**Hand-over after the visit to the synthesis laboratories**

They handle air-sensitive compounds and want a 100 ml round-bottom Schlenk flask: a glass flask with a ground socket on top and a side arm with its own shut-off valve. We expect 3,000 a year. It is premium ware, and a flask that leaks costs them more than its price.

**It must fit**
- mantles and cork rings for a 64 mm bulb, and a padded clamp round the neck
- NS 14/23 stoppers, with size 14 clips, which need a 20 mm bead
- rubber hose of 6 mm bore
- their cabinet slots: 100 mm wide and 135 mm high, valve open
- their balance: at most 85 g empty

**In use**
- Full vacuum, with a safety factor of three on the glass, and nitrogen up to 0.2 bar. Shut off, it should hold 1 mbar overnight.
- Toluene, dichloromethane and ethanol. They want no grease in the valve.
- The open valve must offer gas at least the area of a 2 mm bore, yet let it bleed in gently.
- Gloved fingers shut it with no more than 0.3 N m. Opening it too far must not let any part come out.
- The valve comes out of the glass by hand for cleaning.
- Flasks go shut from the bench into a freezer at -20 °C, and are autoclaved open at 121 °C.
- A dragging hose pulls 10 N sideways or down at the arm's end. Pushing hoses on and pulling them off takes up to 40 N along the arm.

**Our side**
The maker is a laboratory-glass works with a small plastics shop. Skilled hours at the flame are scarce, and any new tooling must stay simple enough to pay at this volume.

# The design

### What the brief comes down to

The bulb, socket, bead and hose are fixed by their mates. The valve is open: no grease, gentle bleeding, no more than 0.3 N m, and nothing may come out by accident. For the glass I work to 7 MPa in tension, the usual allowance for borosilicate.

### Choosing a valve that needs no grease

| Choice | Option | Result |
|---|---|---|
| Valve | Ground glass key | Needs grease, which the solvents wash out |
| | PTFE key, quarter turn | Shut to open in 90°, too abrupt for bleeding |
| | **PTFE spindle on a glass seat** | Flow builds up over about 250° |
| Position | Lying flat off the neck | Throat and insert take 56 mm: 32 + 10.75 + 56 = 99 mm wide, which leaves 1 mm for the fused joint |
| | **Upright beside the neck** | 90 mm wide |
| Knob's thread | Straight on the glass | Unscrewed too far, knob and spindle come off together |
| | **On a bonnet screwed to the glass** | The bonnet stops the spindle |
| Seat bore | 4 mm | With the same contact width, 43% more thrust and about 0.34 N m |
| | **2.5 mm** | About 0.25 N m |

### One piece of glass

The bulb is 64 mm across with a 1.6 mm wall and holds about 118 ml. Vacuum puts only 0.1 × 32 ÷ (2 × 1.6) = 1 MPa of compression in the sphere, so it doesn't set the wall. Mass limits it upward: 2.4 mm would add 20 g and reach 90 g. Neck and funnel have the same 1.6 mm, because even walls fuse and anneal well.

The valve's axis stands 25 mm from the neck's. There the 13.6 mm funnel reaches 25 + 6.8 = 31.8 mm, just inside the bulb's radius, and the lower half stays a clean sphere for mantle and ring. The funnel drains back into the bulb.

The barrel is 11 mm outside and 7.5 mm inside. Its 12 x 1.5 round thread is raised on the full 1.75 mm wall, so it doesn't weaken the glass. The hose arm has two barbs of about 7.6 mm, which stretch the 6 mm hose by a quarter.

With the flask held by its bulb or neck, a 40 N push on the hose would put 40 × 22 ÷ 71 ≈ 12 MPa in the barrel's waist. So a solid 6 mm glass rod bridges barrel and neck, level with the arm. The neck's section is some 15 times as stiff as the waist's, 4980 mm⁴ against 322, and takes most of the push. If a quarter stays in the barrel, the waist sees 10 × 22 ÷ 71 ≈ 3 MPa. The rod sees 40 ÷ 28 ≈ 1.4 MPa. The neck's stepped shoulder bends as a ring, at an estimated 0.24 × 40 × 8.4 ÷ 12 ≈ 6.7 MPa. The bridge costs two more joints at the flame.

### Shutting on glass with finger torque

The knob runs on a 14 x 1.5 thread. At 0.3 N m, less about 0.055 N m of O-ring drag, the thrust is 245 ÷ (6.5 × tan 21° + 0.25) ≈ 90 N. A greased thread would give about 150 N, so it runs dry.

The spindle's 90° nose meets the seat between 2.5 and 4.4 mm diameter, an area of 10.3 mm². That gives 90 ÷ 10.3 ≈ 9 MPa, enough for PTFE to yield and follow the glass seat. The weakest section of the spindle is the 4.4 mm wide end of its nose cone: 90 ÷ 15.2 ≈ 5.9 MPa. The barrel's plain wall sees 90 ÷ 51 ≈ 1.8 MPa.

The knob rises 3.75 mm in two and a half turns. The gap at the seat matches the bore's area after about 1.1 mm; the rest lifts the nose clear. The stem is 6 mm, which leaves a 16 mm² ring for the gas against 4.9 mm² in the bore.

### Keeping air out and the spindle in

A 5 x 1.5 O-ring in a 5.1 mm groove is squeezed 19% in the bore. The 7.42 mm land around it has 0.04 mm a side and keeps it central.

The bonnet's 2.5 mm plate sits on the barrel's rim, guides the stem and stops the land at full lift. A fluted collar tightens it with 0.5 N m. I estimate that it breaks away at 0.43 N m, against 0.2 N m to open a shut valve.

Bonnet and collar are separate pieces. As one, the wall round the barrel's thread would be 3.75 mm, which sinks in moulding; apart they have 1.55 and 2.25 mm. The price is a second, plain mould.

The seat must be the only closing stop. The shut knob stands 0.95 mm above the collar. Stem and threads give 0.25 mm under load, which leaves 0.7 mm for tolerances and creep.

### Pieces and how they are made

| Piece | Material | Process | What it asks of the shape |
|---|---|---|---|
| Flask | Borosilicate glass 3.3 | Bulb blown in a mould; barrel, arm and bridge fused on; annealed; socket and barrel ground | Round sections, blended joints |
| Bonnet | PP | Injection moulded, unscrewing core, two jaws | Draft; ribs that hold it against the core |
| Collar | PP | Injection moulded, two plain halves | Draft, no undercut |
| Knob | PP | Injection moulded, one unscrewing core; pin hole drilled and reamed | All inner faces round |
| Spindle | PTFE | Turned from rod, as PTFE can't be injection moulded | Nose, land and groove cut in one chucking |
| O-ring 5 x 1.5 | FFKM | Bought | Withstands dichloromethane |
| Pin ISO 2338, 2 x 14 | Stainless steel 304 | Bought | 1.95 mm hole in the knob |

The bulb's mould and the moulded plastics keep flame hours for the joints.

### Putting it together

1. Fuse, anneal, grind and wash the glass.
2. Roll the O-ring over the land into its groove.
3. Press the collar down on the bonnet.
4. Pass the stem up through the bonnet, screw on the knob, seat the stem's head and press in the pin.
5. With the valve open, so that the nose can't land first, screw this insert into the barrel by its collar.
6. Leak-test it open and shut.

### Against the brief

| Target | Verdict |
|---|---|
| 100 ml, 64 mm bulb | Met: about 118 ml, 64 mm |
| NS 14/23, 20 mm bead | Met: 14.5 mm mouth, 1 in 10, 23 mm long; 20 mm bead |
| Size 14 clip in place | To be tested: the knob leaves 5 mm beside the bead |
| Neck clamp | To be tested: only about 7.5 mm of the neck is cylindrical, and the bridge stands just above it |
| 6 mm hose | Met: barbs of about 7.6 mm |
| 100 x 135 mm | Met by the bare flask: 90 mm wide, 119.3 mm high when open, so a cork ring may raise it by 15 mm at most |
| 85 g | Met: about 70 g |
| Vacuum with factor three | To be tested: 3 MPa in the plain sphere, but the joints need a proof test |
| 0.2 bar; 1 mbar overnight | To be tested |
| Solvents, no valve grease | Met: they meet glass, PTFE and FFKM |
| Area of a 2 mm bore | Met: the 2.5 mm bore is the smallest area, 4.9 mm² |
| Gentle bleeding | Met: about 250° to full flow |
| 0.3 N m to shut | To be tested: estimate 0.25 N m |
| Nothing comes out | Missed: the bonnet stops the spindle, but about 0.43 N m on the knob at that stop, an estimate, starts to undo the collar, and autoclaving may lower it. Fingers that tighten the collar with 0.5 N m can reach that, so before release a removable clip must lock the collar to the glass. It must fit wherever the thread stops the collar, so its shape and hold have still to be worked out. A forced knob then strains the PTFE land and pin hole instead, and their hold must be tested |
| Out by hand for cleaning | Met: four and a third turns of the collar |
| Shut into -20 °C | Missed: the spindle shrinks about 0.31 mm and the PP gives back 0.09 mm, out of 0.3 mm of squeeze. The valve must be nipped up once cold, so before release a spring between knob and spindle must make up the missing 0.22 mm; for it the pin needs a slot in the stem, and the knob more room above the collar. The spring's force and travel, and the thrust that the seat needs in the cold, have still to be worked out |
| 121 °C, open | To be tested: the land grows about 0.09 mm in 0.08 mm of clearance, so it mustn't be turned hot |
| 10 N at the arm's end | To be tested: 10 × 21 ÷ 39 = 5.4 MPa in the arm and about 5 MPa in the barrel's waist and in the bridge are within 7 MPa, but the fused joints need a proof test |
| 40 N along the arm | To be tested: with the bridge, about 3 MPa at the waist and 6.7 MPa in the neck's shoulder are within 7 MPa, the shoulder only just. The fused joints and the bulb round the neck need a proof test before release, as glass that gives way here breaks in the hand |
| Premium cost | Not costed |
| Few flame hours; tooling that pays at 3,000 a year | Not shown: the bulb's mould, three plastics moulds, two of them with unscrewing cores, and the time for the fused joints must be costed before tooling is ordered |

The model doesn't yet have the collar's clip, the spring with its slot in the stem and extra room under the knob, or the blends where the bridge is fused to barrel and neck.

The tightest margin is the knob's 0.7 mm. I allow 0.35 mm for tolerances and 0.3 mm for creep, so almost nothing is spare. Nipping up at -20 °C takes another 0.22 mm, 0.87 mm in all, so the knob can land on the collar before the seat is tight. The spring must make this nipping up needless, and the extra room under the knob must cover the spring's travel. The knob also stands close to the neck, and fingers reach it best from the outer side.

design.py (build123d, millimetres) builds the pieces and their assembly, and ends with product, the parts list, where each made piece names the folder of its shop programs. Its other words: bodies: what moves as one, the first standing still; joins: how the copies of a body hold; joints: a tree, each at 0 in the pose drawn; after: joints that move first; holds_by: the pair that keeps a setting, or hand, or load; stops: copies that meet at the end of a range; order: each copy with the way it comes from, and how far; show: about six seconds of the product at work; stands: false if it is held, hung or bolted down; comes_out: pulls right out; yearly: how many are made in a year; spec: the ratings, loads, sizes and flows of such a product.

FILE: design.py
"""Round-bottom Schlenk flask, 100 ml, with an NS 14/23 socket and a PTFE spindle valve."""
from math import cos, radians, sin, sqrt, tan

from build123d import *


# Bulb, neck and socket; heights count from the bottom of the bulb
BULB_D = 64
BULB_R = BULB_D / 2
WALL = 1.6
NECK_D, NECK_BLEND, SHOULDER_R, SHOULDER_DROP = 21.5, 10, 4, 1.5
RIM_Z = 103
BEAD_D, BEAD_H, SOCKET_WALL = 20, 5, 1.3
SOCKET_D, SOCKET_L, SOCKET_TAPER = 14.5, 23, 1 / 10  # NS 14/23 socket, ISO 383
SOCKET_Z = RIM_Z - SOCKET_L
SOCKET_END_D = SOCKET_D - SOCKET_L * SOCKET_TAPER
LEAD_IN = 0.5  # eases mouths and the ends of threads

# Valve barrel, its seat (a cone of 90 degrees) and the funnel that joins them to the bulb
VALVE_X = 25
BARREL_D, BARREL_BORE = 11, 7.5
BARREL_TOP, RIM_EDGE = 96, 0.4
THREAD_D, THREAD_Z, THREAD_L = 12, 88, 6.5  # round thread, raised on the barrel's full wall and ending short of its rim
PITCH = 1.5  # of this thread and of the knob's
SEAT_Z, SEAT_BORE, THROAT_L = 69, 2.5, 6
WAIST_D, WAIST_Z = 9.5, 58
FUNNEL_D, FUNNEL_Z, FUNNEL_BLEND = 13.6, 44, 3

# Hose arm with two barbs for tubing of 6 mm bore; lengths count from the valve's axis
ARM_Z, ARM_L = 79.5, 33
ARM_D, ARM_BORE, ARM_PLAIN_L = 7.8, 5, 17
FLARE, FLARE_L, ARM_BLEND = 0.8, 12, 1.5
BARB_D, BARB_ROOT_D, BARB_BORE = 7.6, 6.7, 4
BARB_PITCH, BARB_BACK = 5.8, 0.8
HOSE_L = 2 * BARB_PITCH

# Bridge: a solid rod, level with the arm, that passes the hose's push from the barrel to the neck
BRIDGE_D, BRIDGE_FOOT_D, BRIDGE_MID = 6, 10, 10  # narrowest this far from the valve's axis, and flared both ways

# Grip of knob and collar
GRIP_D = 19.5
FLUTES, FLUTE_R, FLUTE_DEPTH = 10, 1.7, 0.7
FLUTE_TURN = 10  # where the flutes stand when the valve is shut
DRAFT, ROOT_R, EDGE_LAND = 1, 0.5, 0.5
SLOPE = tan(radians(DRAFT))

# Collar: the grip by which the bonnet is tightened on the barrel; its top is a cone that nests in the knob's mouth
COLLAR_Z, COLLAR_H, COLLAR_CHAMFER = 88, 8.5, 0.6
COLLAR_BORE, PRESS = 15, 0.1
RIB_R, RIB_H, RIB_PLAY = 0.7, 5.5, 0.1  # ribs on the bonnet take the collar's torque, and their ends its push

# Bonnet: screws down on the barrel's rim and carries the knob; only its foot stands out, as a white ring
RING_D, RING_SHOWS = 13.6, 1.5
RING_EDGE = 0.5
BONNET_Z = COLLAR_Z - RING_SHOWS
BONNET_H, PLATE_T, GUIDE_BORE = 20.5, 2.5, 6.2  # its plate lies on the rim, guides the stem and stops the land
DRIVE_D, DRIVE_BORE = 14, 10  # threaded neck for the knob
PLATE_Z, BODY_TOP = BARREL_TOP - BONNET_Z, RING_SHOWS + COLLAR_H

# Knob
KNOB_Z = 96.2
KNOB_H, KNOB_CONE, KNOB_CHAMFER = 19.3, 2.2, 1.5
FLUTE_START = 1.8
DRIVE_TOP, CEILING_Z, CEILING_D = 11.5, 16.8, 12.2
BOSS_D, BOSS_H, POCKET_D = 9.2, 7.5, 6.1
PIN_D, PIN_L, PIN_HOLE, PIN_DROP = 2, 14, 1.95, 3  # cross pin under the ceiling, pressed in from the back
PIN_Z, PIN_END = CEILING_Z - PIN_DROP, 5
MOUTH_H = GRIP_D / 2 - EDGE_LAND - DRIVE_D / 2

# Spindle; lengths count from its tip, which lies in the seat
STEM_D = 6
TIP_D, NOSE_D, NOSE_L, NOSE_R = 1.6, 4.4, 5.5, 20
SQUEEZE = 0.05  # what the nose yields when shut finger-tight, and so its interference in the seat
STRAIN = 0.25  # what stem and threads give besides: the hand feels it, but they are drawn unstrained
LIFT = 3.75  # two and a half turns from shut to the stop
TIP_Z = SEAT_Z - (SEAT_BORE - TIP_D) / 2 - SQUEEZE
SPINDLE_L, HEAD_LEAD = KNOB_Z + CEILING_Z - TIP_Z, 0.5
LAND_D, LAND_L, LAND_RAMP = 7.42, 5.6, 1.2  # a running fit that centres the seal in the barrel
LAND_END = BARREL_TOP - LIFT - TIP_Z
ORING_BORE, ORING_CORD, GROOVE_D, GROOVE_W = 5, 1.5, 5.1, 2.2  # stretched 2% and squeezed 19%
GROOVE_Z = LAND_END - LAND_L / 2

VALVE_PLANE = Plane.XZ.shift_origin((VALVE_X, 0, 0))
ARM_PLANE = Plane((VALVE_X, 0, ARM_Z), x_dir=(0, 0, 1), z_dir=(0, 1, 0))


def round_corner(sketch, r, z, radius):
    fillet(sketch.vertices().sort_by_distance((r, z, 0))[0], radius)


def half_section(*corners):
    """A sketch through (r, z) corners; a third number rounds that corner."""
    with BuildSketch() as sketch:
        Polygon(*[corner[:2] for corner in corners], align=None)
        for corner in corners:
            if len(corner) == 3:
                round_corner(sketch, *corner)
    return sketch.sketch


def revolve_on(plane, section, mode=Mode.ADD):
    revolve(plane * section, Axis(plane.origin, plane.y_dir), mode=mode)


def with_bulb(neck, radius, neck_r, blend):
    """Half a ball, blended into the half section of its neck."""
    with BuildSketch() as sketch:
        with Locations((0, BULB_R)):
            Circle(radius)
        split(bisect_by=Plane.YZ)
        add(neck)
        round_corner(sketch, neck_r, BULB_R + sqrt(radius**2 - neck_r**2), blend)
    return sketch.sketch


def bulb_outside():
    neck_r, bead_z = NECK_D / 2, RIM_Z - BEAD_H
    neck = half_section(
        (0, BULB_R), (neck_r, BULB_R), (neck_r, SOCKET_Z - SHOULDER_DROP, SHOULDER_R),
        (SOCKET_END_D / 2 + WALL, SOCKET_Z + 0.3, 1), (SOCKET_D / 2 + SOCKET_WALL, bead_z - 0.6, 0.8),  # socket
        (BEAD_D / 2, bead_z + 0.4, 1), (BEAD_D / 2, RIM_Z, WALL), (0, RIM_Z))  # bead for a joint clip
    return with_bulb(neck, BULB_R, neck_r, NECK_BLEND)


def bulb_inside(stock=0):
    """stock: glass left in the socket for grinding."""
    neck_r, mouth_r, taper_l = NECK_D / 2 - WALL, SOCKET_D / 2 - stock, SOCKET_L + 0.6
    neck = half_section(
        (0, BULB_R), (neck_r, BULB_R), (neck_r, SOCKET_Z - SHOULDER_DROP - 0.9, SHOULDER_R - WALL),
        (mouth_r - taper_l * SOCKET_TAPER / 2, RIM_Z - taper_l, 1), (mouth_r, RIM_Z, LEAD_IN),  # NS 14/23
        (mouth_r + 2 * LEAD_IN, RIM_Z + 0.05), (0, RIM_Z + 1))
    return with_bulb(neck, BULB_R - WALL, neck_r, NECK_BLEND + WALL)


def barrel_outside(stock=0):
    """stock: glass left on the rim for grinding."""
    barrel_r, thread_r, thread_top, top = BARREL_D / 2, THREAD_D / 2, THREAD_Z + THREAD_L, BARREL_TOP + stock
    return half_section(
        (0, BULB_R), (FUNNEL_D / 2, BULB_R), (FUNNEL_D / 2, FUNNEL_Z, 50), (WAIST_D / 2, WAIST_Z, 20), (barrel_r, SEAT_Z + 2, 30),
        (barrel_r, THREAD_Z - 2 * LEAD_IN, WALL), (thread_r, THREAD_Z), (thread_r, thread_top),  # thread
        (barrel_r, thread_top + LEAD_IN, 1), (barrel_r, top, RIM_EDGE), (0, top))


def barrel_inside(stock=0):
    """stock: glass left in the bore for grinding."""
    bore_r, throat_r, funnel_r = BARREL_BORE / 2 - stock, SEAT_BORE / 2, FUNNEL_D / 2 - WALL
    return half_section(
        (0, BULB_R), (funnel_r, BULB_R), (funnel_r, FUNNEL_Z, 50), (WAIST_D / 2 - WALL, WAIST_Z + 1, 8),  # funnel
        (throat_r, SEAT_Z - THROAT_L, 5), (throat_r, SEAT_Z), (bore_r, SEAT_Z + bore_r - throat_r, 2),  # seat
        (bore_r, BARREL_TOP - 2 * LEAD_IN), (bore_r + 2 * LEAD_IN, BARREL_TOP + 2 * LEAD_IN), (0, BARREL_TOP + 2 * LEAD_IN))


def arm_outside():
    root_r, barbs = BARB_ROOT_D / 2, []
    for start in (ARM_L - HOSE_L, ARM_L - BARB_PITCH):
        barbs += [(root_r, start, 0.5), (BARB_D / 2, start + BARB_BACK, 0.8)]
    return half_section(
        (0, 0), (ARM_D / 2 + FLARE, 0), (ARM_D / 2, FLARE_L, 30), (ARM_D / 2, ARM_PLAIN_L, 20),
        *barbs, (root_r, ARM_L, 0.6), (0, ARM_L))


def arm_inside():
    return half_section(
        (0, 0), (ARM_BORE / 2, 0), (ARM_BORE / 2, ARM_PLAIN_L, 10), (BARB_BORE / 2, ARM_L - HOSE_L, 10),
        (BARB_BORE / 2, ARM_L + 1), (0, ARM_L + 1))


def bridge_outside():
    """From the neck's axis to the barrel's; their bores are cut out of it later."""
    foot_r = BRIDGE_FOOT_D / 2
    return half_section(
        (0, -VALVE_X), (foot_r, -VALVE_X), (BRIDGE_D / 2, -BRIDGE_MID, 10), (foot_r, 0), (0, 0))


def make_flask():
    with BuildPart() as room:
        revolve_on(Plane.XZ, bulb_inside())
        revolve_on(VALVE_PLANE, barrel_inside())
        fillet(room.edges(Select.NEW), FUNNEL_BLEND)
        revolve_on(ARM_PLANE, arm_inside())
        fillet(room.edges(Select.NEW), ARM_BLEND)
    with BuildPart() as flask:
        revolve_on(Plane.XZ, bulb_outside())
        revolve_on(VALVE_PLANE, barrel_outside())
        fillet(flask.edges(Select.NEW), FUNNEL_BLEND)
        revolve_on(ARM_PLANE, arm_outside())
        fillet(flask.edges(Select.NEW), ARM_BLEND)
        revolve_on(ARM_PLANE, bridge_outside())
        add(room.part, mode=Mode.SUBTRACT)
    return flask.part


def cut_flutes(start, height, cone):
    """Round flutes along a grip that narrows upward at the angle cone."""
    lean = tan(radians(cone))
    with BuildPart(mode=Mode.PRIVATE) as flute:
        with BuildSketch(Plane.XY.offset(start)):
            with Locations((GRIP_D / 2 - start * lean + FLUTE_R - FLUTE_DEPTH, 0)):
                Circle(FLUTE_R)
        extrude(amount=height, dir=(-lean, 0, 1))
    with PolarLocations(0, FLUTES):
        add(flute.part, mode=Mode.SUBTRACT)


def rib_section(radius):
    """One rib behind each land of the collar's grip."""
    with BuildSketch() as sketch:
        with PolarLocations(COLLAR_BORE / 2, FLUTES, start_angle=180 / FLUTES):
            Circle(radius)
    return sketch.sketch


def make_collar():
    grip_r, bore_r, edge = GRIP_D / 2, COLLAR_BORE / 2, COLLAR_CHAMFER
    cone_h = grip_r - bore_r - EDGE_LAND
    top_r = grip_r - (COLLAR_H - cone_h - edge) * SLOPE
    with BuildPart() as collar:
        revolve_on(Plane.XZ, half_section(
            (bore_r + LEAD_IN, 0), (grip_r - edge, 0), (grip_r, edge), (top_r, COLLAR_H - cone_h),
            (bore_r + EDGE_LAND, COLLAR_H), (bore_r, COLLAR_H), (bore_r, RIB_H), (bore_r + (RIB_H - LEAD_IN) * SLOPE, LEAD_IN)))
        cut_flutes(0, 2 * COLLAR_H, DRAFT)
        extrude(rib_section(RIB_R + RIB_PLAY), RIB_H, taper=DRAFT, mode=Mode.SUBTRACT)
    return collar.part


def make_bonnet():
    ring_r, body_r, drive_r, thread_r = RING_D / 2, (COLLAR_BORE + PRESS) / 2, DRIVE_D / 2, THREAD_D / 2
    plate_top = PLATE_Z + PLATE_T
    with BuildPart() as bonnet:
        revolve_on(Plane.XZ, half_section(
            (thread_r, 0), (ring_r - RING_SHOWS * SLOPE, 0, RING_EDGE), (ring_r, RING_SHOWS),  # white ring
            (body_r + RIB_H * SLOPE, RING_SHOWS), (body_r, RING_SHOWS + RIB_H), (body_r, BODY_TOP),  # seat of the collar
            (drive_r, BODY_TOP + LEAD_IN), (drive_r, BONNET_H - 2 * LEAD_IN), (drive_r - 2 * LEAD_IN, BONNET_H),  # neck
            (DRIVE_BORE / 2, BONNET_H), (DRIVE_BORE / 2 - (BONNET_H - plate_top) * SLOPE, plate_top, ROOT_R),
            (GUIDE_BORE / 2, plate_top), (GUIDE_BORE / 2, PLATE_Z), (thread_r, PLATE_Z, ROOT_R)))  # plate
        extrude(Plane.XY.offset(RING_SHOWS) * rib_section(RIB_R), RIB_H, taper=DRAFT)
    return bonnet.part


def cross_hole(z, diameter, end):
    """Drilled from the back, as far as end past the axis."""
    with Locations(Plane.XZ.offset(end) * Pos(0, z)):
        Cylinder(diameter / 2, GRIP_D, align=(Align.CENTER, Align.CENTER, Align.MAX), mode=Mode.SUBTRACT)


def knob_moulding():
    top_r = GRIP_D / 2 - (KNOB_H - KNOB_CHAMFER) * tan(radians(KNOB_CONE))
    drive_r, boss_z, step = DRIVE_D / 2, CEILING_Z - BOSS_H, (DRIVE_D - CEILING_D) / 2
    with BuildPart() as knob:
        revolve_on(Plane.XZ, half_section(
            (0, 0), (GRIP_D / 2, 0), (top_r, KNOB_H - KNOB_CHAMFER), (top_r - KNOB_CHAMFER, KNOB_H), (0, KNOB_H)))
        cut_flutes(FLUTE_START, KNOB_H, KNOB_CONE)
        # Mouth, thread and the boss for the spindle's head, all round so that one core unscrews from them
        revolve_on(Plane.XZ, half_section(
            (0, 0), (drive_r + MOUTH_H, 0), (drive_r, MOUTH_H), (drive_r, DRIVE_TOP),
            (drive_r - step, DRIVE_TOP + step), (CEILING_D / 2 - (CEILING_Z - DRIVE_TOP - step) * SLOPE, CEILING_Z, ROOT_R),
            (BOSS_D / 2, CEILING_Z, ROOT_R), (BOSS_D / 2 - BOSS_H * SLOPE, boss_z), (POCKET_D / 2 + LEAD_IN, boss_z),
            (POCKET_D / 2, boss_z + LEAD_IN), (POCKET_D / 2, CEILING_Z, ROOT_R), (0, CEILING_Z)), Mode.SUBTRACT)
    return knob.part


def make_knob():
    with BuildPart() as knob:
        add(knob_moulding())
        cross_hole(PIN_Z, PIN_HOLE, PIN_END)
    return knob.part


def spindle_outside():
    stem_r, land_r, land_start = STEM_D / 2, LAND_D / 2, LAND_END - LAND_L
    return half_section(
        (0, 0), (TIP_D / 2, 0), (NOSE_D / 2, (NOSE_D - TIP_D) / 2), (stem_r, NOSE_L, NOSE_R),  # nose
        (stem_r, land_start - LAND_RAMP), (land_r, land_start), (land_r, LAND_END), (stem_r, LAND_END),  # land
        (stem_r, SPINDLE_L - HEAD_LEAD), (stem_r - HEAD_LEAD, SPINDLE_L), (0, SPINDLE_L))  # head


def make_spindle():
    with BuildPart() as spindle:
        revolve_on(Plane.XZ, spindle_outside())
        # Groove for the O-ring and hole for the pin
        with BuildSketch(Plane.XZ):
            with Locations((GROOVE_D / 2, GROOVE_Z)):
                Rectangle(LAND_D, GROOVE_W, align=(Align.MIN, Align.CENTER))
        revolve(axis=Axis.Z, mode=Mode.SUBTRACT)
        cross_hole(SPINDLE_L - PIN_DROP, PIN_D, PIN_END)
    return spindle.part


def make_pin():
    with BuildPart() as pin:
        with BuildSketch():
            Circle(PIN_D / 2)
        extrude(amount=PIN_L)
        chamfer(pin.edges().filter_by(GeomType.CIRCLE), PIN_D / 10)
    return pin.part


def make_oring():
    with BuildPart() as oring:
        Torus((ORING_BORE + ORING_CORD) / 2, ORING_CORD / 2)
    return oring.part


def on_valve(z):
    return Location((VALVE_X, 0, z), (0, 0, FLUTE_TURN))


if __name__ == "__main__":
    assembly = Compound(children=[
        Location() * make_flask(),  # Flask-1
        on_valve(BONNET_Z) * make_bonnet(),  # Bonnet-1
        on_valve(COLLAR_Z) * make_collar(),  # Collar-1
        on_valve(KNOB_Z) * make_knob(),  # Knob-1
        on_valve(TIP_Z) * make_spindle(),  # Spindle-1
        on_valve(TIP_Z + GROOVE_Z) * make_oring(),  # O-ring-1
        on_valve(KNOB_Z + PIN_Z) * Location((0, -PIN_END, 0), (-90, 0, 0)) * make_pin(),  # Pin-1
    ])

# Turns in degrees, anticlockwise: of the knob from the shut valve, and of the collar from tight
PER_MM = 360 / PITCH
TOUCH, OPEN = (SQUEEZE + STRAIN) * PER_MM, LIFT * PER_MM  # the seat's load is gone; the land meets the bonnet's plate
SNUG = 12  # the bonnet's plate comes free of the rim
UNSEALED = LAND_L / 2 * PER_MM  # with the valve open, the O-ring leaves the barrel
OFF = THREAD_L * PER_MM  # the bonnet leaves its thread
OUT = (BARREL_TOP - TIP_Z) * PER_MM  # the spindle's tip clears the barrel

UP, DOWN, BACK = [0, 0, 1], [0, 0, -1], [-sin(radians(FLUTE_TURN)), cos(radians(FLUTE_TURN)), 0]
KNOB_GRIP = [VALVE_X, -GRIP_D / 2 + FLUTE_DEPTH, KNOB_Z + KNOB_H / 2]
COLLAR_GRIP = [VALVE_X, -GRIP_D / 2, COLLAR_Z + COLLAR_H / 2]
NECK_GRIP = [0, -NECK_D / 2, SOCKET_Z - 2 * SHOULDER_R]
ARM_END, SOCKET_MOUTH = [VALVE_X + ARM_L, 0, ARM_Z], [0, 0, RIM_Z]
SEAL, SEAT = ["O-ring-1", "Flask-1"], ["Spindle-1", "Flask-1"]
BACK_STOP, BONNET_SEAT = ["Spindle-1", "Bonnet-1"], ["Bonnet-1", "Flask-1"]
THREAD, DRIVE = {"d": THREAD_D, "pitch": PITCH}, {"d": DRIVE_D, "pitch": PITCH}

product = {
    "name": "Schlenk round-bottom flask, 100 ml, NS 14/23, with PTFE spindle valve",
    "yearly": 3000,
    "pieces": {
        "Flask": {"folder": "flask", "material": "borosilicate glass 3.3", "finish": "clear",  # the ground socket is matt
                  "threads": [{**THREAD, "male": True, "from": [VALVE_X, 0, THREAD_Z + THREAD_L], "to": [VALVE_X, 0, THREAD_Z]}]},
        "Bonnet": {"folder": "bonnet", "material": "PP", "finish": "white plastic",
                   "threads": [{**THREAD, "male": False, "from": [0, 0, RING_SHOWS], "to": [0, 0, PLATE_Z - ROOT_R]},
                               {**DRIVE, "male": True, "from": [0, 0, BONNET_H], "to": [0, 0, BODY_TOP + LEAD_IN]}]},
        "Collar": {"folder": "collar", "material": "PP", "finish": "black plastic"},
        "Knob": {"folder": "knob", "material": "PP", "finish": "black plastic",
                 "threads": [{**DRIVE, "male": False, "from": [0, 0, MOUTH_H], "to": [0, 0, DRIVE_TOP]}]},
        "Spindle": {"folder": "spindle", "material": "PTFE", "finish": "white plastic"},
        "O-ring": {"bought": "ORING 5x1.5", "material": "rubber FFKM"},
        "Pin": {"bought": f"ISO2338 {PIN_D}x{PIN_L}", "material": "stainless steel 304"},
    },
    "bodies": {
        "glass": ["Flask-1"],
        "collar": ["Bonnet-1", "Collar-1"],
        "knob": ["Knob-1", "Spindle-1", "O-ring-1", "Pin-1"],
    },
    "joins": [["Collar-1", "Bonnet-1", "press"], ["Pin-1", "Knob-1", "press"]],
    "joints": [
        # Tight in use, and undone only to clean the valve; from OFF to OUT the insert is lifted straight
        {"name": "lock", "type": "screw", "on": "glass", "moves": "collar", "at": [VALVE_X, 0, COLLAR_Z], "axis": UP,
         "pitch": PITCH, "range": [0, OUT], "after": {"valve": OPEN}, "comes_out": True, "holds_by": BONNET_SEAT},
        {"name": "valve", "type": "screw", "on": "collar", "moves": "knob", "at": [VALVE_X, 0, KNOB_Z], "axis": UP,
         "pitch": PITCH, "range": [0, OPEN], "holds_by": SEAL},
    ],
    "stops": [{"joint": "valve", "at": 0, "between": SEAT}, {"joint": "valve", "at": OPEN, "between": BACK_STOP},
              {"joint": "lock", "at": 0, "between": BONNET_SEAT}],
    "order": [
        {"put": ["Flask-1"]},
        {"group": "insert", "steps": [
            {"put": ["Spindle-1"]},
            {"put": ["O-ring-1"], "from": DOWN, "travel": 25},
            {"group": "retainer", "steps": [{"put": ["Bonnet-1"]}, {"put": ["Collar-1"], "from": UP, "travel": 20}]},
            {"put": ["@retainer"], "from": UP, "travel": 30},
            {"put": ["Knob-1"], "from": UP, "travel": 20},  # screwed on
            {"put": ["Pin-1"], "from": BACK, "travel": 16}]},
        {"put": ["@insert"], "from": UP, "travel": 30},  # with the valve open, and screwed tight by the collar
    ],
    "show": [
        {"move": {"valve": OPEN}, "seconds": 3},
        {"move": {"valve": 0}, "seconds": 3},
    ],
    "stands": False,  # it hangs in a clamp or sits in a cork ring
    "spec": {
        "size": [BULB_R + VALVE_X + ARM_L, BULB_D, KNOB_Z + KNOB_H],
        "grams": 70,
        "mates": [["Flask-1", "NS 14/23 socket"]],
        "wetted": ["Flask-1", "Spindle-1", "O-ring-1"],
        "meets": ["water", "ethanol", "toluene", "dichloromethane", "autoclave"],  # autoclaved with the valve open
        "range_c": [-20, 121],  # of the valve, which is nipped up again once cold; the bulb takes cold baths and mantles
        "bar": 1,  # here and below: full vacuum, so the bar acts from outside
        "loads": [{"in": "Flask-1", "bar": 1}, {"joint": "valve", "newton_metres": 0.3},  # finger-tight
                  {"joint": "lock", "newton_metres": 0.5}],  # on the collar, firmer, so that the knob doesn't undo it
        "flows": [{"of": "nitrogen", "bar": 1, "in": [VALVE_X + ARM_L - 1, 0, ARM_Z], "out": [0, 0, RIM_Z - 2],
                   "open": {"valve": OPEN}, "shut": {"valve": 0}, "bore": SEAT_BORE}],
        "acts": [
            {"act": "lift", "mate": "cork ring", "grip": "Flask-1", "at": NECK_GRIP, "by": ["weight"],
             "from": 0, "to": 100, "curve": [[0, 0], [1, 0.65], [100, 0.65]], "source": "worked"},
            {"act": "screw valve insert on", "joint": "lock", "from": OFF, "to": 0, "grip": "Collar-1", "at": COLLAR_GRIP,
             "hold": "Flask-1", "by": [SEAL, BONNET_SEAT],
             "curve": [[OFF, 2], [UNSEALED, 2], [UNSEALED - PER_MM, 55], [SNUG, 55], [0, 500]], "source": "worked"},
            {"act": "hose on barb", "mate": "rubber hose, 6 mm bore", "from": 0, "to": HOSE_L, "grip": "Flask-1", "at": ARM_END,
             "hold": "Flask-1", "by": ["hose stretched over two barbs"],
             "curve": [[0, 0], [BARB_PITCH - BARB_BACK, 18], [BARB_PITCH, 15], [HOSE_L - BARB_BACK, 30], [HOSE_L, 26]],
             "source": "usual values"},
            {"act": "ground joint", "mate": "NS 14/23 stopper", "from": 0, "to": SOCKET_L, "grip": "Flask-1", "at": SOCKET_MOUTH,
             "hold": "Flask-1", "by": ["grease"], "curve": [[0, 0], [SOCKET_L - 1, 0.5], [SOCKET_L, 10]], "source": "usual values"},
            {"act": "shut valve", "joint": "valve", "from": OPEN, "to": 0, "grip": "Knob-1", "at": KNOB_GRIP, "hold": "Flask-1",
             "by": [SEAL, SEAT], "curve": [[OPEN, 55], [TOUCH, 55], [0, 250]], "source": "worked"},
            {"act": "open valve", "joint": "valve", "from": 0, "to": OPEN, "grip": "Knob-1", "at": KNOB_GRIP, "hold": "Flask-1",
             "by": [SEAL, SEAT], "curve": [[0, 215], [TOUCH, 55], [OPEN, 55]], "source": "worked"},
            {"act": "ground joint apart", "mate": "NS 14/23 stopper", "from": SOCKET_L, "to": 0, "grip": "Flask-1",
             "at": SOCKET_MOUTH, "hold": "Flask-1", "by": ["grease"],
             "curve": [[SOCKET_L, 15], [SOCKET_L - 1, 0.5], [0, 0]], "source": "usual values"},
            {"act": "hose off barb", "mate": "rubber hose, 6 mm bore", "from": HOSE_L, "to": 0, "grip": "Flask-1", "at": ARM_END,
             "hold": "Flask-1", "by": ["hose stretched over two barbs"],
             "curve": [[HOSE_L, 40], [BARB_PITCH, 20], [0, 0]], "source": "usual values"},
            {"act": "screw valve insert off", "joint": "lock", "from": 0, "to": OFF, "grip": "Collar-1", "at": COLLAR_GRIP,
             "hold": "Flask-1", "by": [SEAL, BONNET_SEAT],
             "curve": [[0, 435], [SNUG, 55], [UNSEALED - PER_MM, 55], [UNSEALED, 2], [OFF, 2]], "source": "worked"},
        ],
    },
}
